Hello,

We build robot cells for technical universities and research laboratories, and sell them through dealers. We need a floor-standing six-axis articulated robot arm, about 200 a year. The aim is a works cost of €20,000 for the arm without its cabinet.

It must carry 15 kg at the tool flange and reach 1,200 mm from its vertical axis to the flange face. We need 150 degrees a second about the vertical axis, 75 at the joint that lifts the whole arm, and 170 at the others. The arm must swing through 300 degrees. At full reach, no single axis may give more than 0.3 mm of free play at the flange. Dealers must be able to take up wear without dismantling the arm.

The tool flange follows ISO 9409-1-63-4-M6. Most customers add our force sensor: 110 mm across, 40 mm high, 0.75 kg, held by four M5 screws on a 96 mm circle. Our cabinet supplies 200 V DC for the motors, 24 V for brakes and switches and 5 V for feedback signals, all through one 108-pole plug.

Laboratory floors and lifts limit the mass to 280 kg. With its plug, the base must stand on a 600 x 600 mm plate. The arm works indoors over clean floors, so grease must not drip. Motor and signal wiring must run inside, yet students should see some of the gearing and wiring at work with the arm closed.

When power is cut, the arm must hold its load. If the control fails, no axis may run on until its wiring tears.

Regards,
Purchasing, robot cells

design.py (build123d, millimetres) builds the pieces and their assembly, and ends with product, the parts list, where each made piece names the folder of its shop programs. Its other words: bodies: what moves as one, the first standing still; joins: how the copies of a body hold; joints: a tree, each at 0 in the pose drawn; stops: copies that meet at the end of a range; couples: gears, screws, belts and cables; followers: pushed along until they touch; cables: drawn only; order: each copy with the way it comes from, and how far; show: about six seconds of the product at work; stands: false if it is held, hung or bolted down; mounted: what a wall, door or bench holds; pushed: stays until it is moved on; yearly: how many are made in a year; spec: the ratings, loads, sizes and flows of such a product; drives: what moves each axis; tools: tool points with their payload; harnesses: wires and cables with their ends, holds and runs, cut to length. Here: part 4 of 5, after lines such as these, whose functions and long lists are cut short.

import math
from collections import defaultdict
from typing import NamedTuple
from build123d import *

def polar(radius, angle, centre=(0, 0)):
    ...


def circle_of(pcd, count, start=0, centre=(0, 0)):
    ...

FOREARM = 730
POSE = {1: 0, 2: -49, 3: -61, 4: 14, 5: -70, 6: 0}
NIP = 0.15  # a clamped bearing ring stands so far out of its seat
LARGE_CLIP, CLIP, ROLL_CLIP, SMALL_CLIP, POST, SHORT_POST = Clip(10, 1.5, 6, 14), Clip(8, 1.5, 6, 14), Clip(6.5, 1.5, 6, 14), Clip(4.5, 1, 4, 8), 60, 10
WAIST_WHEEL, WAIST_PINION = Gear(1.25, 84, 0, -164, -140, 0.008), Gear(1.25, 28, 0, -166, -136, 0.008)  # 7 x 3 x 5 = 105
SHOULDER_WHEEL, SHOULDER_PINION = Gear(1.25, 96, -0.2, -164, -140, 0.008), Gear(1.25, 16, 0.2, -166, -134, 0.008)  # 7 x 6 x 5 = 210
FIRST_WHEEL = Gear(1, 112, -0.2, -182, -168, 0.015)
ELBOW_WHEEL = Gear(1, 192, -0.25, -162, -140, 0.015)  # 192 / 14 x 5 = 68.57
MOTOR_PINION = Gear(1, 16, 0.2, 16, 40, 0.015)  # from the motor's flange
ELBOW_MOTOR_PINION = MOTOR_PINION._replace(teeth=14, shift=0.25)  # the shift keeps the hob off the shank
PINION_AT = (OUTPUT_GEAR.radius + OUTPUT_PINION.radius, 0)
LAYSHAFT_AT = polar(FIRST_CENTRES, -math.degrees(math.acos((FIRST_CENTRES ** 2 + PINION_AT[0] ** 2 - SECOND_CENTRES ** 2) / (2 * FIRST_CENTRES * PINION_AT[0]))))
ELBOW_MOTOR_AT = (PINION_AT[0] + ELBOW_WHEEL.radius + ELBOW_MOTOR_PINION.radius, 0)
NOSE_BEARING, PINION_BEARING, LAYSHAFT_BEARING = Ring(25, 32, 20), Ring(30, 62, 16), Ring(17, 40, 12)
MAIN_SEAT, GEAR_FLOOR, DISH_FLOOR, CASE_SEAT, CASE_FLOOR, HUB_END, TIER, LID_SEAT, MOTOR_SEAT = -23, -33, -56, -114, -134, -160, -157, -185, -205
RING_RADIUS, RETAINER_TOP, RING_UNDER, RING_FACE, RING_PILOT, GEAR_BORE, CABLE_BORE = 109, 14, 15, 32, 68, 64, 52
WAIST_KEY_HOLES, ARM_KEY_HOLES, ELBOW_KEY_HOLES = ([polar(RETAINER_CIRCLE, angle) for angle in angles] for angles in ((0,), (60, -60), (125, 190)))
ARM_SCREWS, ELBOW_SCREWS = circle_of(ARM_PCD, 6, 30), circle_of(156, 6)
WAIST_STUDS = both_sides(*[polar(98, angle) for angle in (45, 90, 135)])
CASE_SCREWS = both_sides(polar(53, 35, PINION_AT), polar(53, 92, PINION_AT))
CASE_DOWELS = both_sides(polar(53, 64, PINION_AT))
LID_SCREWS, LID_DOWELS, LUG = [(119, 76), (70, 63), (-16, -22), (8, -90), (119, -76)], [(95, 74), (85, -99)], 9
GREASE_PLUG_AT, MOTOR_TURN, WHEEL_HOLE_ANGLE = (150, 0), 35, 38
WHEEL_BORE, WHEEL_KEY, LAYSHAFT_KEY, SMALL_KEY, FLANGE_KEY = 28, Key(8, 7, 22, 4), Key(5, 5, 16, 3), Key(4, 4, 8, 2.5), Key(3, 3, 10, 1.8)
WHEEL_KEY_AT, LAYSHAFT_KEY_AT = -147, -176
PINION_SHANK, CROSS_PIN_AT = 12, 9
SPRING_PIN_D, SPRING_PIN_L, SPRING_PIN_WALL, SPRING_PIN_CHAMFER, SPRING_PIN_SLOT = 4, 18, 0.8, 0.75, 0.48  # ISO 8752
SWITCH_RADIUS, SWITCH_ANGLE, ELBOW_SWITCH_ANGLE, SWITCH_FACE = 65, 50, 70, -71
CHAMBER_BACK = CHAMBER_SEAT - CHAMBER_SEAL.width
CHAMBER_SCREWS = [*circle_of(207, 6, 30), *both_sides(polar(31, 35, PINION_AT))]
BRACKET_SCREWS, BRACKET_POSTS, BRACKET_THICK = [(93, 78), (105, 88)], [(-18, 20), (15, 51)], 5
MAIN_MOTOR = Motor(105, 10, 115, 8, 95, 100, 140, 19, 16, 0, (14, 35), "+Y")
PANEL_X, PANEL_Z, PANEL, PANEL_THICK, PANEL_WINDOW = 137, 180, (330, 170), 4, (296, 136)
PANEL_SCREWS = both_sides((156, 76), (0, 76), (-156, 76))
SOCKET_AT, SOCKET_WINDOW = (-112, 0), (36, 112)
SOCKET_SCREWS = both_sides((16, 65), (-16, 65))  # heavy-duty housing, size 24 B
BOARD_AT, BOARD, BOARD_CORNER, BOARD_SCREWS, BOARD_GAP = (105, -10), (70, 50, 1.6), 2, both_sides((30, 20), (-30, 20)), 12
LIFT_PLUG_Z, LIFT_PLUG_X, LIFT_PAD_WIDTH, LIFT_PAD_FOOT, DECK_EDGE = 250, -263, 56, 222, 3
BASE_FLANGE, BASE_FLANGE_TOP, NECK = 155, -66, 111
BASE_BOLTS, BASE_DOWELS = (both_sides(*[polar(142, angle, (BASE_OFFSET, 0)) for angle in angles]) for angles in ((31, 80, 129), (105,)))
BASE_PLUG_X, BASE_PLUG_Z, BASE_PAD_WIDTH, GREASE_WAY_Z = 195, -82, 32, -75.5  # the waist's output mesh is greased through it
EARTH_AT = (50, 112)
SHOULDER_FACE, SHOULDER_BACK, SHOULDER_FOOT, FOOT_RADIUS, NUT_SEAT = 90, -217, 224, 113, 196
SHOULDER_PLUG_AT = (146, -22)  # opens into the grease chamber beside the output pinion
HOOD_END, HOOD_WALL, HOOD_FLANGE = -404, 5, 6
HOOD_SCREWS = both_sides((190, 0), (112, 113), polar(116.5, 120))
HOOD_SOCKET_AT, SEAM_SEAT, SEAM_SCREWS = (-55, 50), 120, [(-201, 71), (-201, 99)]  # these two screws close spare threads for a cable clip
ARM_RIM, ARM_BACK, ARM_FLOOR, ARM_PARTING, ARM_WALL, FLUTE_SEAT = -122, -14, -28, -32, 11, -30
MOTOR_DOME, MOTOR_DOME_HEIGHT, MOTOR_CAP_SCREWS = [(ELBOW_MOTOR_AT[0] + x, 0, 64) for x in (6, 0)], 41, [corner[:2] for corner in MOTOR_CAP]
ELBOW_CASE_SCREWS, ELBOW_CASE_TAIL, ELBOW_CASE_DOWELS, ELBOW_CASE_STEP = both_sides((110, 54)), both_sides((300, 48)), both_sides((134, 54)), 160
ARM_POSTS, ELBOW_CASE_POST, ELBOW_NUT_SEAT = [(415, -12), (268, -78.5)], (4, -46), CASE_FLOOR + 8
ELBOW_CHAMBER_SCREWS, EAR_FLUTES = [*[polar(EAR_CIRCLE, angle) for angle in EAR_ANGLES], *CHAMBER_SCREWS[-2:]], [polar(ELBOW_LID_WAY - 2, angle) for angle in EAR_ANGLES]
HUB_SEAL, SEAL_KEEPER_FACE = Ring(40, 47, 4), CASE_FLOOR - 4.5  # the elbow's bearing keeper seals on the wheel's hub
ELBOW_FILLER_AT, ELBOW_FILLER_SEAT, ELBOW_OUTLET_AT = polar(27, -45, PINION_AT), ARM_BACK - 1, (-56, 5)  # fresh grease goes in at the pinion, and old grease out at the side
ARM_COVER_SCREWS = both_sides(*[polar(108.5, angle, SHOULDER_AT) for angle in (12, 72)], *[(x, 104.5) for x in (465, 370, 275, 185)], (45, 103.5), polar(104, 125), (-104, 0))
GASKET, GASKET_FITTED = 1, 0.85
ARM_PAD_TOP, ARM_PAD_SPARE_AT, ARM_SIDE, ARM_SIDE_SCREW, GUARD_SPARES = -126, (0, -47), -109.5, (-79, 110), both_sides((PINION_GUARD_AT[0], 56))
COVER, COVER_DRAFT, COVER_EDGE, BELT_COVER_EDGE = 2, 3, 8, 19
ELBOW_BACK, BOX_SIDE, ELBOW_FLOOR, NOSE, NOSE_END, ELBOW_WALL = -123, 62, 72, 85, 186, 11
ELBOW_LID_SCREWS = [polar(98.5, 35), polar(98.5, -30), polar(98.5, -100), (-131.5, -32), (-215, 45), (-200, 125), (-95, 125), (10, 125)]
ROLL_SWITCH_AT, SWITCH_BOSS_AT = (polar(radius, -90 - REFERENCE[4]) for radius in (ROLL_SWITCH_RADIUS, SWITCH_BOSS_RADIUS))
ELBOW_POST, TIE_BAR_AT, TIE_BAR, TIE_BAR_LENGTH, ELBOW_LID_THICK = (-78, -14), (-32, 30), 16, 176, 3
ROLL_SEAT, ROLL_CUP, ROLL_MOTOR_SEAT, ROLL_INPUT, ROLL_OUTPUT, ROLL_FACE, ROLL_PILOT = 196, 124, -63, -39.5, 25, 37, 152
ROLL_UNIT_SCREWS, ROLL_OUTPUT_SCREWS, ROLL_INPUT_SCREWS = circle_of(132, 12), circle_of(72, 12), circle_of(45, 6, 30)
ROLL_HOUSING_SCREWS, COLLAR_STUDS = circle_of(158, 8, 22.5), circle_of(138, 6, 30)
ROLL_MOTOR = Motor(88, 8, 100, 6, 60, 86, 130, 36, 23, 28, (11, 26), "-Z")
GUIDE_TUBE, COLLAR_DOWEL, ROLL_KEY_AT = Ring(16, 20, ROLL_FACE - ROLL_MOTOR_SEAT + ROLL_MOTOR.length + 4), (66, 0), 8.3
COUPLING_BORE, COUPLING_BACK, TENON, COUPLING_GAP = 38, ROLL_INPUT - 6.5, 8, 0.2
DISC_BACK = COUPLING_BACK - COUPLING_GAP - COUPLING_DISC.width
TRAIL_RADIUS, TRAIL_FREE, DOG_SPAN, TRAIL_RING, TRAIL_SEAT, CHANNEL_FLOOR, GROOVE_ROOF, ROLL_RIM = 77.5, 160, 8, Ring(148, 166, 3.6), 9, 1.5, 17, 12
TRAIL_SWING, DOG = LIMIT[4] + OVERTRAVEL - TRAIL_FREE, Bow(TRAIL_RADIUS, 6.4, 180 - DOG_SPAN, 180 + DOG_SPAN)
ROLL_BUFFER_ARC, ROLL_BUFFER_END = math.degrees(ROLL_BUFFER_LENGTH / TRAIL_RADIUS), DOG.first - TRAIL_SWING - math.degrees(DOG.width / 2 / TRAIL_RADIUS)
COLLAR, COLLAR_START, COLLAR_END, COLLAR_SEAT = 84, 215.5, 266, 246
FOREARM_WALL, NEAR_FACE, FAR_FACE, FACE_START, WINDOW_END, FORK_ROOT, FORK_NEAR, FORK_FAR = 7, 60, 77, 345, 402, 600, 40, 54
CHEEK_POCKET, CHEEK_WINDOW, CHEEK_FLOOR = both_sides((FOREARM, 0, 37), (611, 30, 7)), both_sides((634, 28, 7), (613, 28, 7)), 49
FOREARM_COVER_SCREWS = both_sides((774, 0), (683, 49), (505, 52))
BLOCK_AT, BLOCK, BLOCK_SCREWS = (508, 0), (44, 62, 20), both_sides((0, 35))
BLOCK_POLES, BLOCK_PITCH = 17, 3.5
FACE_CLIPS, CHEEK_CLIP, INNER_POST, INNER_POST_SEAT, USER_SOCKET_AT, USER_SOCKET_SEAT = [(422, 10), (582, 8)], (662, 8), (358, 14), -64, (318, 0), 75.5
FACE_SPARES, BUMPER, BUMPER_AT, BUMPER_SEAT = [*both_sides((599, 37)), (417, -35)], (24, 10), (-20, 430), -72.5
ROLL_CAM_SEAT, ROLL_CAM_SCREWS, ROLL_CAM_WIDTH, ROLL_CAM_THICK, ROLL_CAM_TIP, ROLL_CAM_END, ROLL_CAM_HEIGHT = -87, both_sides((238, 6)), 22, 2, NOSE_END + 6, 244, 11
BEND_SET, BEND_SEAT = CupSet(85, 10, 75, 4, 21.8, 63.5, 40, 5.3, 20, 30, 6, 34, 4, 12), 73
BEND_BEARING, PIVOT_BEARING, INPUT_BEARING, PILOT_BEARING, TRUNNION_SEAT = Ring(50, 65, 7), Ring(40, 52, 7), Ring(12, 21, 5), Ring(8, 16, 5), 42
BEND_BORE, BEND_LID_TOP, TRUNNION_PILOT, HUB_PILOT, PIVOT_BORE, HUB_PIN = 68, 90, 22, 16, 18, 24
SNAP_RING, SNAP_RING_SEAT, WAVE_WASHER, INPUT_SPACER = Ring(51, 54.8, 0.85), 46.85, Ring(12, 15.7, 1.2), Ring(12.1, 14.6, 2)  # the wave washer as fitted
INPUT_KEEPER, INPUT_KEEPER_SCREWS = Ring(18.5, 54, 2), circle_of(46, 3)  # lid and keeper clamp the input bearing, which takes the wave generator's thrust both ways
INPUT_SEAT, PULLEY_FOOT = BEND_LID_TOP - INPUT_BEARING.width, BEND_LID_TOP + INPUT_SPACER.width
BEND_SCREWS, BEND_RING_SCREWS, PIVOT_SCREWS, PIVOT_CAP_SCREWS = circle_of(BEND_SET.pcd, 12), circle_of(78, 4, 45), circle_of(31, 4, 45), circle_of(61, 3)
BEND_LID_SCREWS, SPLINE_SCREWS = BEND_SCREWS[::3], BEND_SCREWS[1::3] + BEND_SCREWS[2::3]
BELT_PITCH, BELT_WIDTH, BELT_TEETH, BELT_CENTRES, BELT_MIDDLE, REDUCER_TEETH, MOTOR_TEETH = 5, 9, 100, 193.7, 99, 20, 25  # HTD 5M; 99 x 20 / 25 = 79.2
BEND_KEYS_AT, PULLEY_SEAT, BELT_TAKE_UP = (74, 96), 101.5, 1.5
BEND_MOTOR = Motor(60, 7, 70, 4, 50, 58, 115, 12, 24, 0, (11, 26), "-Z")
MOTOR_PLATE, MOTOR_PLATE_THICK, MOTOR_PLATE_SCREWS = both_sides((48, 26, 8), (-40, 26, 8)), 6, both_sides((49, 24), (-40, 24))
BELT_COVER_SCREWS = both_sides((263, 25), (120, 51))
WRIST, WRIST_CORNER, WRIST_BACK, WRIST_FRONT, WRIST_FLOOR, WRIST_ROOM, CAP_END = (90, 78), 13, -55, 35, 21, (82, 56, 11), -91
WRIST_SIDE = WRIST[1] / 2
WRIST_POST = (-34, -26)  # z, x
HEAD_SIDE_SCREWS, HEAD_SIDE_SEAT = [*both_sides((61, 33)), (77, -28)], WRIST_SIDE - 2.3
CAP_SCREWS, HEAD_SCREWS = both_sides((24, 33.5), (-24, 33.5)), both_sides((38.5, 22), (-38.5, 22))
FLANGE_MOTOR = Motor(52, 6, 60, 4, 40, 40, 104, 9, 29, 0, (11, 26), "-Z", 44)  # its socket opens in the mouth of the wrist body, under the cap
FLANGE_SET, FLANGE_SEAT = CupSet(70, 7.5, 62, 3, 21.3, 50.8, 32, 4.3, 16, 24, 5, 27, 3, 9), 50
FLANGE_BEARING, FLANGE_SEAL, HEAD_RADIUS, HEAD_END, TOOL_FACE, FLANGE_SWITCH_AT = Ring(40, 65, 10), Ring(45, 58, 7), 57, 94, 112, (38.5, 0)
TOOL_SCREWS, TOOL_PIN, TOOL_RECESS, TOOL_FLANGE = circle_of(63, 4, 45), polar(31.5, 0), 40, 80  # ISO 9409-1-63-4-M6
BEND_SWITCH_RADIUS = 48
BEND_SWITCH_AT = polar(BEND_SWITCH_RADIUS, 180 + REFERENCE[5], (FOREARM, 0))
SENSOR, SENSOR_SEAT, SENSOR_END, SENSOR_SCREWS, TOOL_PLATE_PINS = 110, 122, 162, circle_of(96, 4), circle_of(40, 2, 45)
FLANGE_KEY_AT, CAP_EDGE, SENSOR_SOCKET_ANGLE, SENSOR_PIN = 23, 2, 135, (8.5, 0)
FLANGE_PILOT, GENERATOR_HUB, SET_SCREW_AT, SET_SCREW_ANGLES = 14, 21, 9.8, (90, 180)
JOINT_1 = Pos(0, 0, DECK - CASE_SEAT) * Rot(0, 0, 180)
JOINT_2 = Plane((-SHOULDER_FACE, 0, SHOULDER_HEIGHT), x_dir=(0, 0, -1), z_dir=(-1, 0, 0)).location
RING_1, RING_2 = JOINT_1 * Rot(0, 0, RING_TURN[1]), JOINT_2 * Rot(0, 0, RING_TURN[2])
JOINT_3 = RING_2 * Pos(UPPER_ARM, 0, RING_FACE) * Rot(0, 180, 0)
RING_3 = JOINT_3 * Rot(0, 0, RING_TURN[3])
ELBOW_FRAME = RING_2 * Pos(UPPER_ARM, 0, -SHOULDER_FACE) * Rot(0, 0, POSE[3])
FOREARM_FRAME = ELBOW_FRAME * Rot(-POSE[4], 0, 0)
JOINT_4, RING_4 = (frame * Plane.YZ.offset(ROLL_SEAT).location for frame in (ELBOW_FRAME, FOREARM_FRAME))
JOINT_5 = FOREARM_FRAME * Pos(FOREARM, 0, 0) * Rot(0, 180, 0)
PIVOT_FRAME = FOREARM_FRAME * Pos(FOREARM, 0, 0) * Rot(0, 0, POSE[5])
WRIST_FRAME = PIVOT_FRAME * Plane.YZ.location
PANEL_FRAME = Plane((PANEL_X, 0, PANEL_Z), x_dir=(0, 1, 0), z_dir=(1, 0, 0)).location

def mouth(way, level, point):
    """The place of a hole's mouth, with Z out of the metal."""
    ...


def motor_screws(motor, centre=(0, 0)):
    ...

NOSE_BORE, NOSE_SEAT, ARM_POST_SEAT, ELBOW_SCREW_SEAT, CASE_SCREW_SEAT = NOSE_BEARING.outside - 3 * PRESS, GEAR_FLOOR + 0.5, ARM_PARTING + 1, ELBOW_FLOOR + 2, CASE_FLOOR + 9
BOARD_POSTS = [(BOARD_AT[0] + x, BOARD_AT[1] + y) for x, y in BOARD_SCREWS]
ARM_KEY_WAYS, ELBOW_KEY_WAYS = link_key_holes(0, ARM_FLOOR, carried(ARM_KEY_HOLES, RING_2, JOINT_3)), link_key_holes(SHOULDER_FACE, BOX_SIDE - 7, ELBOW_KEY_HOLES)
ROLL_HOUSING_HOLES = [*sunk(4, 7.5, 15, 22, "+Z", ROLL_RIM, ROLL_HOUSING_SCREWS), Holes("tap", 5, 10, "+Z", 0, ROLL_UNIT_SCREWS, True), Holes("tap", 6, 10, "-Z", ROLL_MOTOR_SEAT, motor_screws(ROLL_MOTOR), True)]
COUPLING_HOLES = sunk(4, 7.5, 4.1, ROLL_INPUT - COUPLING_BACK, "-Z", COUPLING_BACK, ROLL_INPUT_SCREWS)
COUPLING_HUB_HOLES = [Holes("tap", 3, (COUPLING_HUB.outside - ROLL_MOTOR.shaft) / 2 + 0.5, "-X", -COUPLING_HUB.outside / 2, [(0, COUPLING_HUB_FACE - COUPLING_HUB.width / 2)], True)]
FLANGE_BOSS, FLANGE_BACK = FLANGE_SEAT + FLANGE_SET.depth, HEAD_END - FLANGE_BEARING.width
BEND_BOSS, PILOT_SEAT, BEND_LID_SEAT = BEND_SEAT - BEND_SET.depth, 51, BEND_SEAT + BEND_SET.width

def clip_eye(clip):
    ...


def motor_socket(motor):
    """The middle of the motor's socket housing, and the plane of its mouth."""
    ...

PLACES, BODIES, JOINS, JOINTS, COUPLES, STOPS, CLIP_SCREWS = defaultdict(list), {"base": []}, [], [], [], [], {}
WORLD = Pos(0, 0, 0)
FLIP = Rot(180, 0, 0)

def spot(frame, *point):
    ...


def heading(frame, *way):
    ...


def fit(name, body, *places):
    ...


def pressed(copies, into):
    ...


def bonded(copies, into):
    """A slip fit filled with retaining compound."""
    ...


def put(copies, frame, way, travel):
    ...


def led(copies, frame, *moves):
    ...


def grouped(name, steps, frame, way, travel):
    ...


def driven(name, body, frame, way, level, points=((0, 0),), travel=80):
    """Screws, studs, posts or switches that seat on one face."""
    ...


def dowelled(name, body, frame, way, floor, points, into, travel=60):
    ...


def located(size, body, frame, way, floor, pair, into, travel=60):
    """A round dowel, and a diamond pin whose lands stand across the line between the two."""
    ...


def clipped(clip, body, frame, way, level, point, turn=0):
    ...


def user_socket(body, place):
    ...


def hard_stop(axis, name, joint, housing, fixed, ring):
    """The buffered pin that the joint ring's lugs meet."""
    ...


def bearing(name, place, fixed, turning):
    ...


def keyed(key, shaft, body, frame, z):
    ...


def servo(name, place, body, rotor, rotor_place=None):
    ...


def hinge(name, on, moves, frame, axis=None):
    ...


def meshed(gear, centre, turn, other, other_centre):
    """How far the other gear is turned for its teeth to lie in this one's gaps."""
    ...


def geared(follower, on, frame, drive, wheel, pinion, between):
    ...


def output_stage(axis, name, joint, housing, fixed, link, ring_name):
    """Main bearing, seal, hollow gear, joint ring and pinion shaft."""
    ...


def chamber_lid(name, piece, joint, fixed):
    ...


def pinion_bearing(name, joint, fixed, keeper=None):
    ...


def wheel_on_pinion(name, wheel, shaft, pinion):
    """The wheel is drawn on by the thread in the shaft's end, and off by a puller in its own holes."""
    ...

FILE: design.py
def main_motor(name, place, rotor_place, fixed, travel=80, piece="Motor pinion"):
    motor, pinion = servo("Main", place, fixed, name + " rotor", rotor_place), fit(piece, name + " rotor", rotor_place)
    cross_hole = rotor_place * mouth("+X", SPRING_PIN_L / 2, (0, CROSS_PIN_AT)) * Rot(0, 0, 90)  # the pin's slot lies in the line of the load
    steps = [{"put": motor}, put(pressed(fit("Motor seal", fixed, place * Pos(0, 0, 3) * FLIP), motor), place, "+Z", 40),
             put(bonded(pinion, motor[1:]), place, "+Z", 40), dowelled("Cross pin", name + " rotor", cross_hole, "+Z", 0, [(0, 0)], pinion)]
    return grouped(name + " motor", steps, place, "-Z", travel), pinion


def three_stage_drive(axis, name, joint, housing, fixed, link, ring_name, wheel_gear, lay_gear):
    steps, shaft, turn, pinion = output_stage(axis, name, joint, housing, fixed, link, ring_name)
    lay_turn = meshed(wheel_gear, PINION_AT, turn, lay_gear, LAYSHAFT_AT)
    lay, lay_body, seat = joint * Pos(*LAYSHAFT_AT) * Rot(0, 0, lay_turn), name + " layshaft", joint * Pos(0, 0, MOTOR_SEAT)
    case, wheel = fit("Gear case", fixed, joint), fit(name.title() + " wheel", name + " pinion", shaft)
    layshaft, first_wheel = fit(name.title() + " layshaft", lay_body, lay), fit("First wheel", lay_body, lay)
    motor_steps, motor_pinion = main_motor(name, seat * Rot(0, 0, MOTOR_TURN), seat * Rot(0, 0, meshed(FIRST_WHEEL, LAYSHAFT_AT, lay_turn, MOTOR_PINION, (0, 0))), fixed)
    geared(lay_body, fixed, lay * Pos(0, 0, HUB_END), name + " pinion", wheel_gear, lay_gear, layshaft + wheel)
    geared(name + " rotor", fixed, seat, lay_body, FIRST_WHEEL, MOTOR_PINION, motor_pinion + first_wheel)
    return [*steps,
            *hard_stop(axis, name, joint, housing, fixed, ring_name + "-1"),
            *chamber_lid(name, "Chamber lid", joint, fixed),
            driven("Screw M4x12", fixed, joint, "-Z", CHAMBER_BACK + 4, CHAMBER_SCREWS, 160),
            *grouped(name + " bracket", [{"put": fit("Switch bracket", fixed, joint * Pos(0, 0, CASE_SEAT - BRACKET_THICK))}, driven("Tie post", fixed, joint, "+Z", CASE_SEAT, BRACKET_POSTS[:axis])], joint, "-Z", 140),
            driven("Screw M5x12", fixed, joint, "-Z", CASE_SEAT - BRACKET_THICK, BRACKET_SCREWS, 130),
            driven("Long reference switch", fixed, joint, "-Z", SWITCH_FACE, [polar(SWITCH_RADIUS, SWITCH_ANGLE)], 160),
            driven("Lock nut M8", fixed, joint, "-Z", CASE_SEAT - BRACKET_THICK, [polar(SWITCH_RADIUS, SWITCH_ANGLE)], 130),
            located("8x20", fixed, joint, "-Z", CASE_SEAT + 10, CASE_DOWELS, housing, 130),
            *grouped(name + " gear case", [{"put": case}, *pinion_bearing(name, joint, fixed), put(bearing("Layshaft bearing", lay * Pos(0, 0, CASE_FLOOR), fixed, lay_body), joint, "-Z", 80)], joint, "-Z", 120),
            driven("Screw M8x25", fixed, joint, "-Z", CASE_SCREW_SEAT, CASE_SCREWS, 130),
            *wheel_on_pinion(name, wheel, shaft, pinion),
            *grouped(lay_body, [{"put": layshaft}, put(keyed(LAYSHAFT_KEY, LAYSHAFT_BEARING.bore, lay_body, lay, LAYSHAFT_KEY_AT), lay, "+X", 30), put(pressed(first_wheel, layshaft), lay, "-Z", 50),
                                put(bearing("Layshaft bearing", lay * Pos(0, 0, LID_SEAT - 1 - LAYSHAFT_BEARING.width), fixed, lay_body), lay, "-Z", 30)], joint, "-Z", 110),
            located("6x20", fixed, joint, "-Z", LID_SEAT + 10, LID_DOWELS, case),
            put(fit("Gear lid", fixed, joint), joint, "-Z", 60),
            driven("Screw M6x20", fixed, joint, "-Z", MOTOR_SEAT + 10, LID_SCREWS),
            driven("Screw plug", fixed, joint, "-Z", MOTOR_SEAT, [GREASE_PLUG_AT]),
            *motor_steps,
            driven("Screw M8x25", fixed, seat * Rot(0, 0, MOTOR_TURN), "-Z", -MAIN_MOTOR.thick, motor_screws(MAIN_MOTOR), 170)]


def base_steps():
    pedestal, base = fit("Pedestal", "base", WORLD), fit("Ribbed base", "base", JOINT_1)
    drive = [{"put": base}, *three_stage_drive(1, "waist", JOINT_1, base, "base", "turret", "Waist ring", WAIST_WHEEL, WAIST_PINION),
             *[driven(name, "base", JOINT_1, "-Z", CASE_SEAT - height, [EARTH_AT]) for name, height in (("Earth stud", 9), ("Earth lock washer", 0), ("Nut M5", 1.4))],
             driven("Hexagon plug", "base", JOINT_1, "+X", BASE_PLUG_X, [(0, BASE_PLUG_Z)])]
    return [{"put": pedestal},
            driven("Screw plug", "base", WORLD, "-X", LIFT_PLUG_X, [(0, LIFT_PLUG_Z)]),
            located("10x24", "base", JOINT_1, "+Z", CASE_SEAT - 12, BASE_DOWELS, pedestal),
            *grouped("waist drive", drive, WORLD, "+Z", 260),
            driven("Screw M12x65", "base", JOINT_1, "+Z", BASE_FLANGE_TOP - 1, BASE_BOLTS, 180)]


def panel_steps():
    socket = PANEL_FRAME * Pos(*SOCKET_AT, PANEL_THICK)
    panel = [{"put": fit("Connector panel", "base", PANEL_FRAME)},
             put(fit("Base socket", "base", socket), socket, "+Z", 40),
             driven("Button screw M4x8", "base", socket, "+Z", 4, SOCKET_SCREWS),
             driven("Board standoff", "base", PANEL_FRAME, "-Z", 0, BOARD_POSTS),
             driven("Screw M3x8", "base", PANEL_FRAME, "+Z", PANEL_THICK, BOARD_POSTS),
             put(fit("Switch board", "base", PANEL_FRAME * Pos(*BOARD_AT, -BOARD_GAP) * FLIP), PANEL_FRAME, "-Z", 30),
             driven("Screw M3x6", "base", PANEL_FRAME, "-Z", -BOARD_GAP - BOARD[2], BOARD_POSTS)]
    return [*grouped("panel", panel, PANEL_FRAME, "+Z", 60),
            driven("Screw M5x12", "base", PANEL_FRAME, "+Z", PANEL_THICK, PANEL_SCREWS)]

def shoulder_steps():
    housing, nut_level = fit("Shoulder housing", "turret", JOINT_2), RING_FACE + SHOULDER_FOOT - NUT_SEAT
    return [driven("Stud M10x55", "turret", JOINT_1, "+Z", RING_UNDER + 57, WAIST_STUDS),
            put(housing, JOINT_1, "+Z", 80),
            *[led(fit("Nut M10", "turret", *[JOINT_1 * Pos(x, y, nut_level) * Rot(0, 0, 30) for x, y in WAIST_STUDS if y * side > 0]), JOINT_1, (0, 0, 14), (0, 90 * side, 0)) for side in (1, -1)],
            *three_stage_drive(2, "shoulder", JOINT_2, housing, "turret", "upper arm", "Shoulder ring", SHOULDER_WHEEL, SHOULDER_PINION),
            driven("Button screw M4x10", "turret", JOINT_2, "+Y", SEAM_SEAT, SEAM_SCREWS),
            driven("Hexagon plug", "turret", JOINT_2, "+Z", 0, [SHOULDER_PLUG_AT])]


def upper_arm_steps():
    link, arm, case = "upper arm", fit("Upper arm", "upper arm", JOINT_3), fit("Elbow gear case", "upper arm", JOINT_3)
    steps, shaft, turn, pinion = output_stage(3, "elbow", JOINT_3, arm, link, "elbow housing", "Joint ring")
    wheel, seat = fit("Elbow wheel", "elbow pinion", shaft), JOINT_3 * Pos(*ELBOW_MOTOR_AT, ARM_RIM)
    motor_steps, motor_pinion = main_motor("elbow", seat * FLIP, seat * Rot(0, 0, meshed(ELBOW_WHEEL, PINION_AT, turn, ELBOW_MOTOR_PINION, ELBOW_MOTOR_AT)) * FLIP, link, 170, "Elbow motor pinion")
    geared("elbow rotor", link, seat * FLIP, "elbow pinion", ELBOW_WHEEL, ELBOW_MOTOR_PINION, motor_pinion + wheel)
    keeper, (key, *wheel_steps) = fit("Seal keeper", link, JOINT_3 * Pos(*PINION_AT)), wheel_on_pinion("elbow", wheel, shaft, pinion)
    case_steps = [{"put": case}, *pinion_bearing("elbow", JOINT_3, link, keeper), driven("Tie post", link, JOINT_3, "+Z", CASE_SEAT, [ELBOW_CASE_POST])]
    return [put(arm, JOINT_2, "+Z", 80),
            driven("Screw M10x45", link, RING_2, "+Z", RING_FACE - FLUTE_SEAT, ARM_SCREWS, 150),
            driven("Set screw", link, JOINT_3, "-Y", ARM_SIDE, [ARM_SIDE_SCREW]),
            driven("Cable post", link, JOINT_3, "-Z", ARM_POST_SEAT, ARM_POSTS, 120),
            driven("Pipe plug", link, JOINT_3, "-Z", ARM_FLOOR, ARM_KEY_WAYS[1].at, 120),
            *steps,
            *chamber_lid("elbow", "Elbow chamber lid", JOINT_3, link),
            driven("Screw M3x16", link, JOINT_3, "-Z", CHAMBER_BACK, ELBOW_CHAMBER_SCREWS),
            driven("Pipe plug", link, JOINT_3, "+Z", ELBOW_FILLER_SEAT, [ELBOW_FILLER_AT]),
            driven("Pipe plug", link, JOINT_3, "+Y", -ARM_SIDE, [ELBOW_OUTLET_AT]),
            located("8x20", link, JOINT_3, "-Z", CASE_SEAT + 10, ELBOW_CASE_DOWELS, arm),
            *grouped("elbow gear case", case_steps, JOINT_3, "-Z", 190),
            driven("Screw M8x25", link, JOINT_3, "-Z", CASE_SCREW_SEAT, ELBOW_CASE_SCREWS),
            driven("Screw M8x25", link, JOINT_3, "-Z", CASE_FLOOR + 1, ELBOW_CASE_TAIL),
            driven("Long reference switch", link, JOINT_3, "-Z", SWITCH_FACE, [polar(SWITCH_RADIUS, ELBOW_SWITCH_ANGLE)]),
            driven("Lock nut M8", link, JOINT_3, "-Z", ELBOW_NUT_SEAT, [polar(SWITCH_RADIUS, ELBOW_SWITCH_ANGLE)]),
            key,
            dowelled("Hub seal", link, JOINT_3, "-Z", SEAL_KEEPER_FACE + HUB_SEAL.width, [PINION_AT], keeper),
            *wheel_steps,
            *motor_steps,
            driven("Screw M8x20", link, seat, "+Z", MAIN_MOTOR.thick, motor_screws(MAIN_MOTOR), 170)]


def elbow_steps():
    link, seat = "elbow housing", JOINT_4 * Pos(0, 0, ROLL_MOTOR_SEAT)
    reducer = fit("Roll reducer housing", link, JOINT_4) + fit("Roll reducer input", "roll rotor", JOINT_4) + fit("Roll reducer output", "forearm", RING_4)
    flange, tube = fit("Roll flange", "forearm", RING_4), fit("Guide tube", "forearm", RING_4 * Pos(0, 0, ROLL_FACE - GUIDE_TUBE.width))
    hinge("roll", link, "forearm", JOINT_4 * Pos(0, 0, 12) * FLIP, 4)
    hinge("roll rotor", link, "roll rotor", seat * FLIP)
    COUPLES.append({"follows": "roll rotor", "drive": "roll", "ratio": -99, "between": reducer[1:], "unit": True})
    stop_ring, buffers = fit("Roll stop ring", "roll stop", JOINT_4), fit("Roll buffer", link, *[JOINT_4 * Rot(0, 0, start) for start in (ROLL_BUFFER_END - ROLL_BUFFER_ARC, -ROLL_BUFFER_END)])
    hinge("roll stop", link, "roll stop", JOINT_4 * Pos(0, 0, TRAIL_SEAT) * FLIP)
    JOINTS[-1]["range"] = [-TRAIL_SWING, TRAIL_SWING]
    STOPS.extend({"joint": "roll stop", "at": side * TRAIL_SWING, "between": [*stop_ring, buffer]} for side, buffer in zip((1, -1), buffers))
    motor, hub, cup = servo("Roll", seat, link, "roll rotor"), fit("Coupling hub", "roll rotor", JOINT_4), fit("Roll housing", link, JOINT_4)
    JOINS.extend([buffer, *cup, "glue"] for buffer in buffers)  # at the closed end of the channel only, so that they can shorten
    drive = [{"put": cup},
             *grouped("roll reducer", [{"put": reducer}, put(fit("Roll coupling", "roll rotor", JOINT_4), JOINT_4, "-Z", 30), driven("Screw M4x8", "roll rotor", JOINT_4, "-Z", COUPLING_BACK + COUPLING_HOLES[1].depth, ROLL_INPUT_SCREWS),
                                       put(fit("Coupling disc", "roll rotor", JOINT_4 * Pos(0, 0, DISC_BACK)), JOINT_4, "-Z", 30)], JOINT_4, "+Z", 80),
             driven("Screw M5x20", link, JOINT_4, "+Z", 11, ROLL_UNIT_SCREWS),
             *grouped("roll motor", [{"put": motor}, put(keyed(SMALL_KEY, ROLL_MOTOR.shaft, "roll rotor", seat, ROLL_KEY_AT), seat, "+X", 50), put(bonded(hub, motor[1:]), seat, "+Z", 40),
                                     driven("Set screw", "roll rotor", JOINT_4, "-X", -ROLL_MOTOR.shaft / 2 - 6, COUPLING_HUB_HOLES[0].at)], seat, "-Z", 50),
             driven("Screw M6x16", link, seat, "-Z", -ROLL_MOTOR.thick, motor_screws(ROLL_MOTOR), 100)]
    return [put(fit("Elbow housing", link, ELBOW_FRAME), JOINT_3, "+Z", 60),
            driven("Screw M10x30", link, RING_3, "+Z", RING_FACE + SHOULDER_FACE - ELBOW_SCREW_SEAT, ELBOW_SCREWS, 240),
            driven("Pipe plug", link, ELBOW_FRAME, "-Z", ELBOW_KEY_WAYS[1].level, ELBOW_KEY_HOLES, 200),
            driven("Cable post", link, ELBOW_FRAME, "-Z", ELBOW_SCREW_SEAT, [ELBOW_POST], 220),
            driven("Stud M8x35", link, ELBOW_FRAME, "-Z", ELBOW_SCREW_SEAT - 20, [TIE_BAR_AT], 220),
            driven("Tie bar", link, ELBOW_FRAME, "-Z", ELBOW_SCREW_SEAT, [TIE_BAR_AT], 220),
            put(fit("Reference switch", link, ELBOW_FRAME * mouth("-X", ROLL_CAM_TIP - 1, ROLL_SWITCH_AT)), JOINT_4, "+Z", 50),
            driven("Lock nut M8", link, ELBOW_FRAME, "+X", NOSE_END, [ROLL_SWITCH_AT]),
            *grouped("roll drive", drive, JOINT_4, "+Z", 160),
            driven("Screw M4x16", link, JOINT_4, "+Z", ROLL_RIM - ROLL_HOUSING_HOLES[1].depth, ROLL_HOUSING_SCREWS),
            put(buffers, JOINT_4, "+Z", 40),
            put(stop_ring, JOINT_4, "+Z", 40),
            *grouped("roll flange", [{"put": flange}, put(bonded(tube, flange), RING_4, "-Z", 40),
                                     *[put(bonded(fit("Cable bush", "forearm", RING_4 * mouth(way, level, (0, 0))), tube), RING_4, way, 30) for way, level in (("+Z", ROLL_FACE), ("-Z", ROLL_FACE - GUIDE_TUBE.width))],
                                     dowelled("Dowel 6x20", "forearm", RING_4, "+Z", ROLL_FACE - 10, [COLLAR_DOWEL], flange)], RING_4, "+Z", 200),
            driven("Screw M5x12", "forearm", RING_4, "+Z", ROLL_FACE - 6, ROLL_OUTPUT_SCREWS),
            driven("Stud M8x35", "forearm", RING_4, "+Z", ROLL_FACE + 24, COLLAR_STUDS)]


def wrist_steps():
    wrist, seat, unit = WRIST_FRAME, WRIST_FRAME * Pos(0, 0, WRIST_FLOOR), WRIST_FRAME * Pos(0, 0, FLANGE_SEAT) * FLIP
    body, motor, ring = fit("Wrist body", "wrist", wrist), servo("Flange", seat, "wrist", "flange rotor"), fit("Head ring", "wrist", wrist)
    generator, cup, hub = fit("Flange wave generator", "flange rotor", unit), fit("Flange flexspline", "tool", unit * Rot(0, 0, -45)), fit("Flange hub", "tool", wrist)
    hinge("flange", "wrist", "tool", wrist * Pos(0, 0, HEAD_END))
    hinge("flange rotor", "wrist", "flange rotor", seat)
    COUPLES.append({"follows": "flange rotor", "drive": "flange", "ratio": -99, "between": generator + cup, "unit": True})
    head = [{"put": fit("Wrist head", "wrist", wrist)},
            driven("Button screw M4x8", "wrist", wrist, "+Y", HEAD_SIDE_SEAT, HEAD_SIDE_SCREWS),
            put(bearing("Flange bearing", wrist * Pos(0, 0, FLANGE_BACK), "wrist", "tool"), wrist, "+Z", 30),
            put(fit("Small reference switch", "wrist", wrist * mouth("-Z", HEAD_END + FLANGE_SEAL.width + 0.4, FLANGE_SWITCH_AT)), wrist, "+Z", 40),
            driven("Lock nut M5", "wrist", wrist, "+Z", HEAD_END - NIP, [FLANGE_SWITCH_AT]),
            put(ring, wrist, "+Z", 30),
            put(pressed(fit("Flange seal", "wrist", wrist * Pos(0, 0, HEAD_END)), ring), wrist, "+Z", 30),
            put(fit("Tool flange", "tool", wrist), wrist, "+Z", 40),
            *grouped("flange hub", [{"put": hub}, dowelled("Dowel 3x24", "tool", wrist, "+Z", FLANGE_BOSS - 4, FLANGE_SET.pins, hub)], wrist, "-Z", 70),
            put(cup, wrist, "-Z", 60),
            driven("Screw M5x25", "tool", wrist, "-Z", FLANGE_BOSS - FLANGE_SET.boss_thick, FLANGE_SET.boss_screws),
            put(fit("Flange circular spline", "wrist", unit), wrist, "-Z", 40),
            driven("Screw M3x16", "wrist", unit, "+Z", FLANGE_SET.width, circle_of(FLANGE_SET.pcd, 12))]
    return [{"put": body},
            dowelled("Dowel 6x10", "wrist", wrist, "+Y", WRIST_SIDE - 10, [(-BEND_SWITCH_RADIUS, 0)], body),
            *grouped("flange motor", [{"put": motor}, put(keyed(FLANGE_KEY, FLANGE_MOTOR.shaft, "flange rotor", seat, FLANGE_KEY_AT), seat, "+X", 40)], wrist, "-Z", 120),
            driven("Screw M4x16", "wrist", seat, "-Z", -FLANGE_MOTOR.thick, motor_screws(FLANGE_MOTOR), 130),
            led(fit("Tie post", "wrist", wrist * mouth("-Y", WRIST_ROOM[1] / 2, WRIST_POST)), wrist, (0, -6, 0), (0, 0, -90)),
            put(generator, wrist, "+Z", 30),
            *[driven("Set screw", "flange rotor", unit * Rot(0, 0, angle), "+X", GENERATOR_HUB / 2, [(0, SET_SCREW_AT)]) for angle in SET_SCREW_ANGLES],
            *grouped("wrist head", head, wrist, "+Z", 40),
            driven("Screw M4x70", "wrist", wrist, "+Z", HEAD_END + 3, HEAD_SCREWS, 100)]


def forearm_steps():
    link, fore, bend, unit, seat = "forearm", FOREARM_FRAME, JOINT_5, JOINT_5 * Pos(0, 0, BEND_SEAT), JOINT_5 * Pos(BELT_CENTRES, 0, FAR_FACE)
    near = fore * Pos(FOREARM, 0)
    near_hub, far_hub = PIVOT_FRAME, bend * Rot(0, 0, -POSE[5])
    generator, cup, hub = fit("Bend wave generator", "bend input", unit), fit("Bend flexspline", "wrist", far_hub * Pos(0, 0, BEND_SEAT)), fit("Bend hub", "wrist", far_hub)
    pivot, pulleys = fit("Wrist pivot", "wrist", near_hub), fit("Motor pulley", "bend rotor", bend * Pos(BELT_CENTRES, 0)) + fit("Reducer pulley", "bend input", bend)
    hinge("bend", link, "wrist", near, 5)
    hinge("bend input", link, "bend input", unit * FLIP)
    hinge("bend rotor", link, "bend rotor", seat * FLIP)
    COUPLES.append({"follows": "bend input", "drive": "bend", "ratio": -99, "between": generator + cup, "unit": True})
    COUPLES.append({"follows": "bend rotor", "drive": "bend input", "between": pulleys, "belt": "Toothed belt-1"})
    ring = [{"put": fit("Bend bearing ring", link, bend)}, put(bearing("Bend bearing", bend * Pos(0, 0, TRUNNION_SEAT), link, "wrist"), bend, "+Z", 30)]
    shaft = [{"put": fit("Bend input shaft", "bend input", bend)}, put(keyed(SMALL_KEY, BEND_SET.shaft, "bend input", bend, BEND_KEYS_AT[0]), bend, "+X", 20), put(generator, bend, "+Z", 50),
             driven("Input spacer", "bend input", bend, "+Z", BEND_LID_SEAT)]
    motor = [{"put": servo("Bend", seat, link, "bend rotor")}, put(fit("Motor plate", link, seat), seat, "+Z", 40), driven("Screw M4x12", link, seat, "+Z", MOTOR_PLATE_THICK, motor_screws(BEND_MOTOR))]
    ends = [(bend, "bend input"), (bend * Pos(BELT_CENTRES, 0), "bend rotor")]
    return [put(fit("Forearm", link, fore), fore, "+X", 60),
            *[led(fit("Nut M8", link, *[fore * mouth("+X", COLLAR_SEAT, stud) * Rot(0, 0, 30) for stud in COLLAR_STUDS if stud[1] * side > 0]), fore, (12, 0, 0), (0, 0, 70 * side)) for side in (1, -1)],
            put(fit("Roll cam", link, fore * Pos(0, 0, ROLL_CAM_SEAT) * FLIP), fore, "-Z", 40),
            driven("Button screw M4x8", link, fore, "-Z", ROLL_CAM_SEAT - ROLL_CAM_THICK, ROLL_CAM_SCREWS),
            driven("Cable post", link, fore, "+Z", INNER_POST_SEAT, [INNER_POST], 160),
            driven("Short post", link, fore, "+Z", CHEEK_FLOOR, [CHEEK_CLIP]),
            {"group": "bend bearing", "steps": ring}, led(["@bend bearing"], bend, (0, 0, -10), (-130, 0, 0)),
            driven("Screw M3x20", link, bend, "+Z", BEND_SEAT - 4, BEND_RING_SCREWS),
            {"group": "wrist", "steps": wrist_steps()}, put(["@wrist"], fore, "+X", 160),
            *grouped("bend hub", [{"put": hub}, dowelled("Dowel 4x24", "wrist", far_hub, "+Z", BEND_BOSS + 5 - HUB_PIN, BEND_SET.pins, hub)], bend, "+Z", 60),
            put(fit("Pivot spacer", "wrist", near_hub), near, "+Z", 40),
            put(bearing("Pivot bearing", near * Pos(0, 0, TRUNNION_SEAT), link, "wrist"), near, "+Z", 40),
            put(pivot, near, "+Z", 40),
            driven("Screw M4x20", "wrist", near_hub, "+Z", CHEEK_FLOOR + 2, PIVOT_SCREWS),
            put(fit("Pivot cap", link, near), near, "+Z", 30),
            driven("Screw M3x12", link, near, "+Z", CHEEK_FLOOR + 6, PIVOT_CAP_SCREWS),
            put(pressed(fit("Cable drum", "wrist", near_hub), pivot), near, "+Z", 30),
            put(fit("Wave washer", "wrist", far_hub * Pos(0, 0, PILOT_SEAT - WAVE_WASHER.width)), bend, "+Z", 50),
            put(bearing("Pilot bearing", bend * Pos(0, 0, PILOT_SEAT), "wrist", "bend input"), bend, "+Z", 40),
            put(cup, bend, "+Z", 50),
            driven("Screw M6x30", "wrist", far_hub, "+Z", BEND_BOSS + BEND_SET.boss_thick, BEND_SET.boss_screws),
            put(fit("Bend circular spline", link, unit), bend, "+Z", 30),
            driven("Screw M4x40", link, bend, "+Z", BEND_LID_SEAT, SPLINE_SCREWS),
            *grouped("bend input", shaft, bend, "+Z", 50),
            put(fit("Bend reducer lid", link, bend), bend, "+Z", 40),
            driven("Screw M4x40", link, bend, "+Z", BEND_LID_TOP - 4, BEND_LID_SCREWS),
            put(bearing("Input bearing", bend * Pos(0, 0, INPUT_SEAT), link, "bend input"), bend, "+Z", 30),
            driven("Input keeper", link, bend, "+Z", BEND_LID_TOP),
            driven("Screw M3x8", link, bend, "+Z", BEND_LID_TOP + INPUT_KEEPER.width, INPUT_KEEPER_SCREWS),
            driven("Input spacer", "bend input", bend, "+Z", BEND_LID_TOP),
            driven("Reference switch", link, fore, "+Z", FORK_NEAR + 0.2, [BEND_SWITCH_AT]),
            driven("Lock nut M8", link, fore, "+Z", CHEEK_FLOOR, [BEND_SWITCH_AT]),
            *user_socket(link, fore * Pos(*USER_SOCKET_AT, USER_SOCKET_SEAT)),
            driven("Screw M3x6", link, fore, "+Z", NEAR_FACE, FACE_SPARES[-1:]),
            driven("Bumper", link, fore, "-Y", BUMPER_SEAT, [BUMPER_AT]),
            put(fit("Connector block", link, fore * Pos(*BLOCK_AT, NEAR_FACE)), fore, "+Z", 40),
            driven("Screw M4x12", link, fore * Pos(*BLOCK_AT), "+Z", NEAR_FACE + 4, BLOCK_SCREWS),
            *grouped("bend motor", motor, bend, "+Z", 140),  # its lead hangs out of the window, and is plugged in first
            driven("Screw M5x12", link, seat, "+Z", MOTOR_PLATE_THICK, MOTOR_PLATE_SCREWS),
            *[led(keyed(SMALL_KEY, BEND_SET.shaft, body, frame, BEND_KEYS_AT[1]), frame, (6, 0, 0), (0, 0, 30)) for frame, body in ends],
            put(pulleys, bend, "+Z", 30),
            {"put": fit("Toothed belt", link, bend * Pos(0, 0, BELT_MIDDLE)), "in_place": "wound"},  # it is endless, and goes on with both pulleys in its loop
            *[driven(name, body, frame, "+Z", level) for frame, body in ends for name, level in (("Pulley washer", PULLEY_SEAT), ("Button screw M4x8", PULLEY_SEAT + 1.5))]]


def clip_steps():
    """Each clip is closed round its harness and then screwed down, from an open side."""
    clips = [*[clipped(clip, "upper arm", JOINT_3, "-Z", ARM_POST_SEAT - POST, post, 180) for clip, post in zip((LARGE_CLIP, CLIP), ARM_POSTS)],
             clipped(ROLL_CLIP, "elbow housing", ELBOW_FRAME, "-Z", ELBOW_SCREW_SEAT - POST, ELBOW_POST),
             clipped(ROLL_CLIP, "forearm", FOREARM_FRAME, "+Z", INNER_POST_SEAT + POST, INNER_POST),
             *[clipped(SMALL_CLIP, "forearm", FOREARM_FRAME, "+Z", NEAR_FACE, point) for point in FACE_CLIPS],
             clipped(SMALL_CLIP, "forearm", FOREARM_FRAME, "+Z", CHEEK_FLOOR + SHORT_POST, CHEEK_CLIP, 20)]
    return [step for steps in clips for step in steps]


def closing_steps():
    wrist, adapter, plate = WRIST_FRAME, fit("Sensor adapter", "tool", WRIST_FRAME), fit("Tool plate", "tool", WRIST_FRAME)
    plug = fit("Cabinet plug", "base", PLACES["Base socket"][0])
    return [put(fit("Wrist cap", "wrist", wrist), wrist, "-Z", 50),
            driven("Screw M3x20", "wrist", wrist, "-Z", CAP_END + 24, CAP_SCREWS),
            put(fit("Belt cover", "forearm", JOINT_5 * Pos(0, 0, FAR_FACE)), JOINT_5, "+Z", 50),
            driven("Button screw M4x10", "forearm", JOINT_5, "+Z", FAR_FACE + COVER, BELT_COVER_SCREWS),
            put(fit("Forearm cover", "forearm", FOREARM_FRAME * Pos(0, 0, NEAR_FACE)), FOREARM_FRAME, "+Z", 50),
            driven("Button screw M4x10", "forearm", FOREARM_FRAME, "+Z", NEAR_FACE + COVER, FOREARM_COVER_SCREWS),
            put(fit("Elbow lid", "elbow housing", ELBOW_FRAME * Pos(0, 0, ELBOW_BACK - ELBOW_LID_THICK)), ELBOW_FRAME, "-Z", 40),
            driven("Button screw M4x10", "elbow housing", ELBOW_FRAME, "-Z", ELBOW_BACK - ELBOW_LID_THICK, ELBOW_LID_SCREWS),
            put(fit("Cover gasket", "upper arm", JOINT_3 * Pos(0, 0, ARM_RIM) * FLIP), JOINT_3, "-Z", 70),
            put(fit("Upper arm cover", "upper arm", JOINT_3 * Pos(0, 0, ARM_RIM - GASKET_FITTED) * FLIP), JOINT_3, "-Z", 70),
            driven("Button screw M4x10", "upper arm", JOINT_3, "-Z", ARM_RIM - GASKET_FITTED - COVER, ARM_COVER_SCREWS),
            put(fit("Motor cap", "upper arm", JOINT_3 * Pos(0, 0, ARM_BACK)), JOINT_3, "+Z", 50),
            driven("Button screw M4x10", "upper arm", JOINT_3, "+Z", ARM_BACK + COVER, MOTOR_CAP_SCREWS),
            *grouped("hood", [{"put": fit("Shoulder hood", "turret", JOINT_2)}, *user_socket("turret", JOINT_2 * mouth("-Z", HOOD_END + 0.5, HOOD_SOCKET_AT) * Rot(0, 0, 45))], JOINT_2, "-Z", 150),
            driven("Screw M4x16", "turret", JOINT_2, "-Z", SHOULDER_BACK - HOOD_FLANGE, HOOD_SCREWS, 210),
            *grouped("sensor adapter", [{"put": adapter}, dowelled("Dowel 6x10", "tool", wrist, "-Z", TOOL_FACE + 6, [TOOL_PIN], adapter)], wrist, "+Z", 30),
            driven("Screw M6x12", "tool", wrist, "+Z", SENSOR_SEAT - 6.5, TOOL_SCREWS),
            put(fit("Force sensor", "tool", wrist), wrist, "+Z", 30),
            driven("Screw M5x30", "tool", wrist, "+Z", SENSOR_END - 18, SENSOR_SCREWS),
            *grouped("tool plate", [{"put": plate}, dowelled("Dowel 4x10", "tool", wrist, "+Z", SENSOR_END + 10, TOOL_PLATE_PINS, plate),
                                    dowelled("Dowel 4x8", "tool", wrist, "-Z", SENSOR_END + 4, [SENSOR_PIN], plate)], wrist, "+Z", 30),
            driven("Screw M8x16", "tool", wrist, "+Z", SENSOR_END + 6),
            put(plug, PANEL_FRAME, "+Z", 40)]


ORDER = [*base_steps(), *shoulder_steps(), *upper_arm_steps(), *elbow_steps(), *forearm_steps(), *clip_steps(), *panel_steps(), *closing_steps()]

# ---- Wiring. Supplies, drivers and the stop circuit are in the cabinet; all of it comes in by the base socket.
#   200 V DC, six transistor choppers   armatures and earth: 8 A (axes 1 to 3), 3 A, 1.6 A and 0.9 A, up to three times that for under a second; pins 1 to 3 of each motor's plug
#   24 V, brake relays                  spring brakes, 0.7 A and 0.3 A; pins 4 and 5. The stop button drops the choppers' contactor and these relays
#   5 V, axis cards                     tachogenerators and encoders, 0.1 A; pins 6 to 12, in a screened cable. Its screen has pin 13, and a pole of its own in every plug, and is earthed at the axis card
#   24 V, cabinet inputs                six reference switches, fused at 0.5 A and shown by LEDs on the switch board
#   user line, 60 V 2 A                 from the socket on the hood to the socket on the forearm
# Base, upper arm, forearm, wrist and hood each have their own harness, and part at plugs or the terminal block.
ARMATURE = {1: ("AWG16", 8), 2: ("AWG16", 8), 3: ("AWG16", 8), 4: ("AWG20", 3), 5: ("AWG22", 1.6), 6: ("AWG24", 0.9)}
FEEDBACK = [("TACHO+", "pink", 0.01), ("TACHO-", "grey", 0.01), ("+5V", "red", 0.1), ("0V", "blue", 0.1), ("A", "white", 0.01), ("B", "green", 0.01), ("INDEX", "yellow", 0.01), ("SCREEN", "black", 0)]
FEEDBACK_CABLE, THIN_CABLE = {"kind": "7x0.14 screened PTFE robot cable", "d": 3.2}, {"kind": "7x0.05 screened PTFE robot cable", "d": 2.4}
INLINE = {"arm feedback": ("Micro-Fit 2x12", "Upper arm-1", JOINT_3, (335, -96, -100), (-1, 0, 0), (0, 0, 1)),  # housing, the wall it lies on, place, the way on, row
          "arm power": ("Micro-Fit 2x8", "Upper arm-1", JOINT_3, (335, -96, -68), (-1, 0, 0), (0, 0, 1)),
          "arm signals": ("Micro-Fit 2x7", "Upper arm-1", JOINT_3, (335, -96, -43.5), (-1, 0, 0), (0, 0, 1)),
          "forearm power": ("Micro-Fit 2x5", "Elbow housing-1", ELBOW_FRAME, (-169, 0, -55), (0, 0, 1), (*polar(1, -33), 0)),
          "forearm signals": ("Micro-Fit 2x12", "Elbow housing-1", ELBOW_FRAME, (-142, -17.5, -55), (0, 0, 1), (*polar(1, -33), 0)),
          "hood": ("Micro-Fit 2x2", "Shoulder housing-1", JOINT_2, (*polar(106, 155), -188), (0, 0, -1), (*polar(1, 65), 0)),
          "switch4": ("PicoBlade 3", "Elbow housing-1", ELBOW_FRAME, (94.3, 0, -86), (0, 1, 0), (0, 0, 1)),
          "switch6": ("PicoBlade 3", "Wrist body-1", WRIST_FRAME, (38.5, 2, -48), (0, 0, 1), (0, 1, 0))}
FINGER, UPPER_FINGER = ((x, y - 10.5, CASE_SEAT + 8) for x, y in BRACKET_POSTS)


def power_wires(axis, start, first, end, last=1):
    size, amps = ARMATURE[axis]
    brake, coil = ("AWG24", 0.7) if axis < 4 else ("AWG26", 0.3)
    wires = [(f"M{axis}+", f"{size} red", amps), (f"M{axis}-", f"{size} blue", amps), ("PE", f"{size} green-yellow", 0), (f"BRAKE{axis}+", f"{brake} orange", coil), (f"BRAKE{axis}-", f"{brake} violet", coil)]
    return [[net, f"{start}.{first + k}", f"{end}.{last + k}", kind + " PTFE flex", load] for k, (net, kind, load) in enumerate(wires)]


def feedback_cable(cable, axis, start, first, end, last=6):
    return {**cable, "from": start, "to": end, "cores": [[f"{net}_{axis}", str(first + k), str(last + k), colour, amps] for k, (net, colour, amps) in enumerate(FEEDBACK)]}


def user_wires(start, first, end, last=1):
    return [[f"USER{k + 1}", f"{start}.{first + k}", f"{end}.{last + k}", f"AWG24 {colour} PTFE flex", 1] for k, colour in enumerate(("brown", "white", "blue", "black"))]


def switch_wires(axis, start, pins, end=None, at=(1, 2, 3)):
    leads = zip(("+24V_SW", "GND", f"REF{axis}"), ("brown", "blue", "black"), pins, at)
    return [[net, f"{start}.{a}", f"{end or f'switch{axis}'}.{b}", f"AWG28 {colour} PTFE flex", 0.03] for net, colour, a, b in leads if a]


def wrist_switch_wires(start, first, end, last):
    """Switches 5 and 6 share their supply."""
    return [*switch_wires(5, start, range(first, first + 3), end, range(last, last + 3)), *switch_wires(6, start, (0, 0, first + 3), end, (0, 0, last + 3))]


def wire_end(copy, by, frame, point, out, row=(1, 0, 0), **words):
    return {"on": copy, "by": by, "at": spot(frame, *point), "out": heading(frame, *out), "row": heading(frame, *row), **words}


def motor_end(name, copy, motor):
    frame = PLACES[f"{name} motor stator"][copy - 1] * motor_socket(motor)[1].location
    return wire_end(f"{name} motor stator-{copy}", "Mini-Fit 2x7" if motor == MAIN_MOTOR else "Micro-Fit 2x7", frame, (0, 0, 0), (0, 0, 1), fitted_in_place=True)


def switch_end(name, copy, length):
    return wire_end(f"{name}-{copy}", "lead", PLACES[name][copy - 1], (0, 0, length), (0, 0, 1), pitch=0.9)


def inline_end(name, mates=None):
    """The half of a plug pair toward the base, or the half that mates with that harness's."""
    by, copy, frame, point, way, row = INLINE[name]
    words = {"mates": f"{mates}.{name}"} if mates else {}
    return wire_end(copy, by, frame, point, [c if mates else -c for c in way], row, fitted_in_place=True, **words)


def user_end(copy):
    return wire_end(f"User socket-{copy}", "lead", PLACES["User socket"][copy - 1], (0, 0, -9), (0, 0, -1), pitch=2.5)


def pigtail(axis, harness, end, *run):
    """A switch's own lead, threaded through its hole and plugged in behind it."""
    return {"name": f"Switch {axis}", "after": "Connector block-1", "ends": {"plug": inline_end(f"switch{axis}", harness), f"switch{axis}": end},
            "runs": [["plug", *run, f"switch{axis}"]], "wires": switch_wires(axis, "plug", (1, 2, 3))}


def block_end(side):
    return wire_end("Connector block-1", "ferrule", PLACES["Connector block"][0], (side * BLOCK[0] / 2, 0, 6), (side, 0, 0), (0, 1, 0), pitch=BLOCK_PITCH, fitted_in_place=True)


def tie(copy, frame, point, along):
    return {"tie": copy, "at": spot(frame, *point), "along": heading(frame, *along)}


def clip_hold(clip, copy):
    name, place = f"Cable clip {clip.bore:g}-{copy}", PLACES[f"Cable clip {clip.bore:g}"][copy - 1]
    return {"by": name, "at": spot(place, *clip_eye(clip)), "along": heading(place, 1, 0, 0), "after": CLIP_SCREWS[name]}


def via(frame, *points):
    return [spot(frame, *point) for point in points]


def sleeved(cover, *run):
    return {"via": list(run), "cover": cover}


ARM_PLUGS, FOREARM_PLUGS = ("arm feedback", "arm power", "arm signals"), ("forearm power", "forearm signals")
BASE_HARNESS = {
    "name": "Base", "after": "@elbow motor",

    "ends": {"base": wire_end("Cabinet plug-1", "heavy-duty 108", PLACES["Base socket"][0], (0, 0, -12), (0, 0, -1), (0, 1, 0), drawn="Base socket-1", amps=10, fitted_in_place=True),
             "supply": {"board": "Switch board-1", "ref": "J1"}, "switches": {"board": "Switch board-1", "ref": "J2", "fitted_in_place": True},
             "earth": wire_end("Earth stud-1", "ring M5", JOINT_1, (*EARTH_AT, CASE_SEAT - 0.6), (-1, 0, 0), (0, 0, -1)),
             **{f"motor{axis}": motor_end("Main", axis, MAIN_MOTOR) for axis in (1, 2, 3)}, **{f"switch{axis}": switch_end("Long reference switch", axis, 70) for axis in (1, 2)},
             **{name: inline_end(name) for name in (*ARM_PLUGS, "hood")}},
    "holds": {"waist": tie("Tie post-1", JOINT_1, FINGER, (0, 0, 1)), "turret": tie("Tie post-3", JOINT_2, UPPER_FINGER, (-1, 0, 0)), "shoulder": tie("Tie post-2", JOINT_2, FINGER, (0, 0, 1)),
              "arm foot": clip_hold(LARGE_CLIP, 1)},
    "runs": [sleeved("braid", "base", 232, *via(JOINT_1, (-80, 104, -208), (-70, 60, -154), (-44, 22, -143)), "waist"),
             sleeved("ties", "base", 235, *via(JOINT_1, (-50, 112, -225), (5, 88, -236)), "motor1"),
             sleeved("braid", "base", 290, *via(JOINT_1, (-90, 70, -250), (-88, -60, -260)), "supply"),
             ["base", 235, *via(JOINT_1, (-70, 108, -180), (-10, 105, -135)), "earth"],
             sleeved("braid", "switches", 255, *via(JOINT_1, (-84, -86, -200), (-88, -30, -156), (-44, -2, -142)), "waist"),
             ["waist", 118, *via(JOINT_1, (-6, 20, -138), (30, 46, -151)), "switch1"],
             ["waist", 380, *via(JOINT_1, (-6, 3, -45), (0, 0, 30)), *via(JOINT_2, (200, 0, -92), (160, 8, -101), (137, 26, -101), (112, 35, -101), (80, 36, -101)), "turret"],
             sleeved("ties", "turret", 240, *via(JOINT_2, (-22, 56, -108), (-28, 84, -140), (-10, 94, -190), (8, 86, -228)), "motor2"),
             sleeved("ties", "turret", 215, *via(JOINT_2, (-40, 46, -108), (-78, 25, -125), (-62, 0, -143)), "shoulder"),
             ["shoulder", 118, *via(JOINT_2, (-6, 20, -138), (30, 46, -151)), "switch2"],
             ["shoulder", 135, *via(JOINT_2, (-40, 26, -138), (-84, 42, -148)), "hood"],
             ["shoulder", 315, *via(JOINT_2, (-6, 3, -45), (0, 0, 30)), *via(JOINT_3, (494, -4, -62), (462, -20, -94)), "arm foot"],
             sleeved("blue braid", "arm foot", 200, *via(JOINT_3, (350, -45, -96), (305, -70, -96), (277, -54, -92)), "motor3"),
             *[["arm foot", length, name] for name, length in zip(ARM_PLUGS, (110, 115, 130))]],
    "wires": [*[wire for axis in (1, 2, 3) for wire in power_wires(axis, "base", 13 * axis - 12, f"motor{axis}")],
              *[wire for axis in (4, 5, 6) for wire in power_wires(axis, "base", 13 * axis - 12, "arm power", 5 * axis - 19)],
              *[[net, f"base.{79 + k}", f"supply.{k + 1}", f"AWG24 {colour}", amps] for k, (net, colour, amps) in enumerate([("+24V", "red", 0.2), ("GND", "blue", 0.2), *[(f"REF{axis}", "white", 0.01) for axis in range(1, 7)]])],
              ["PE", "base.108", "earth.1", "2.5 mm2 green-yellow"],
              *[wire for axis in (1, 2) for wire in switch_wires(axis, "switches", range(3 * axis - 2, 3 * axis + 1))],
              *switch_wires(3, "switches", (7, 8, 9), "arm signals"), *switch_wires(4, "switches", (10, 11, 12), "arm signals", (4, 5, 6)), *wrist_switch_wires("switches", 13, "arm signals", 7),
              *user_wires("hood", 1, "arm signals", 11)],
    "cables": [*[feedback_cable(FEEDBACK_CABLE, axis, "base", 13 * axis - 7, f"motor{axis}") for axis in (1, 2, 3)],
               *[feedback_cable(FEEDBACK_CABLE, axis, "base", 13 * axis - 7, "arm feedback", 8 * axis - 31) for axis in (4, 5, 6)]],
}
HOOD_HARNESS = {  # the socket's own leads, long enough to plug in with the hood clear of the motor
    "name": "Hood", "after": "@hood",
    "ends": {"user in": user_end(2), "hood": inline_end("hood", "Base")},
    "runs": [sleeved("sleeve", "hood", 400, *via(JOINT_2, (-84, 28, -232), (-62, -45, -255), (-35, -68, -295), (-66, -25, -325), (-62, 40, -355)), "user in")],
    "wires": user_wires("user in", 1, "hood"),
}
ARM_HARNESS = {
    "name": "Arm", "after": "@roll flange",
    "ends": {**{name: inline_end(name, "Base") for name in ARM_PLUGS}, **{name: inline_end(name) for name in (*FOREARM_PLUGS, "switch4")},
             "switch3": switch_end("Long reference switch", 3, 70), "motor4": motor_end("Roll", 1, ROLL_MOTOR)},
    "holds": {"arm side": clip_hold(CLIP, 1),
              "arm head": tie("Tie post-4", JOINT_3, (ELBOW_CASE_POST[0] - 9, ELBOW_CASE_POST[1], CASE_SEAT + 8), (0, 1, 0)),
              "elbow": tie("Tie bar-1", ELBOW_FRAME, (*polar(TIE_BAR / 2 + 4.2, -45, TIE_BAR_AT), -82), (0, 0, -1))},
    "runs": [*[[name, length, "arm side"] for name, length in zip(ARM_PLUGS, (58, 68, 88))],
             sleeved("blue braid", "arm side", 308, *via(JOINT_3, (150, -90, -101), (60, -88, -104), (12, -80, -106)), "arm head"),
             ["arm head", 200, *via(JOINT_3, (-16, 5, -107), (-6, 66, -108), (-2, 72, -138), (13, 69, -154)), "switch3"],
             ["arm head", 355, *via(JOINT_3, (-3, -14, -98), (0, -2, -60), (0, 0, 10)), *via(ELBOW_FRAME, (-6, 6, 70), (-17, 16, 0)), "elbow"],
             sleeved("ties", "elbow", 220, *via(ELBOW_FRAME, (-8, 36, -112), (14, 54, -85), (30, 54, -20)), "motor4"),
             ["elbow", 220, *via(ELBOW_FRAME, (-10, -5, -110), (40, -56, -95), (84, -38, -86)), "switch4"],
             *[["elbow", length, *via(ELBOW_FRAME, (-55, y, -112), (-120, y - 12, -104)), name] for name, length, y in zip(FOREARM_PLUGS, (195, 175), (22, 6))]],
    "wires": [*power_wires(4, "arm power", 1, "motor4"), *power_wires(5, "arm power", 6, "forearm power"), *power_wires(6, "arm power", 11, "forearm power", 6),
              *switch_wires(3, "arm signals", (1, 2, 3)), *switch_wires(4, "arm signals", (4, 5, 6)), *wrist_switch_wires("arm signals", 7, "forearm signals", 17), *user_wires("arm signals", 11, "forearm signals", 21)],
    "cables": [feedback_cable(THIN_CABLE, 4, "arm feedback", 1, "motor4"), feedback_cable(THIN_CABLE, 5, "arm feedback", 9, "forearm signals", 1), feedback_cable(THIN_CABLE, 6, "arm feedback", 17, "forearm signals", 9)],
}
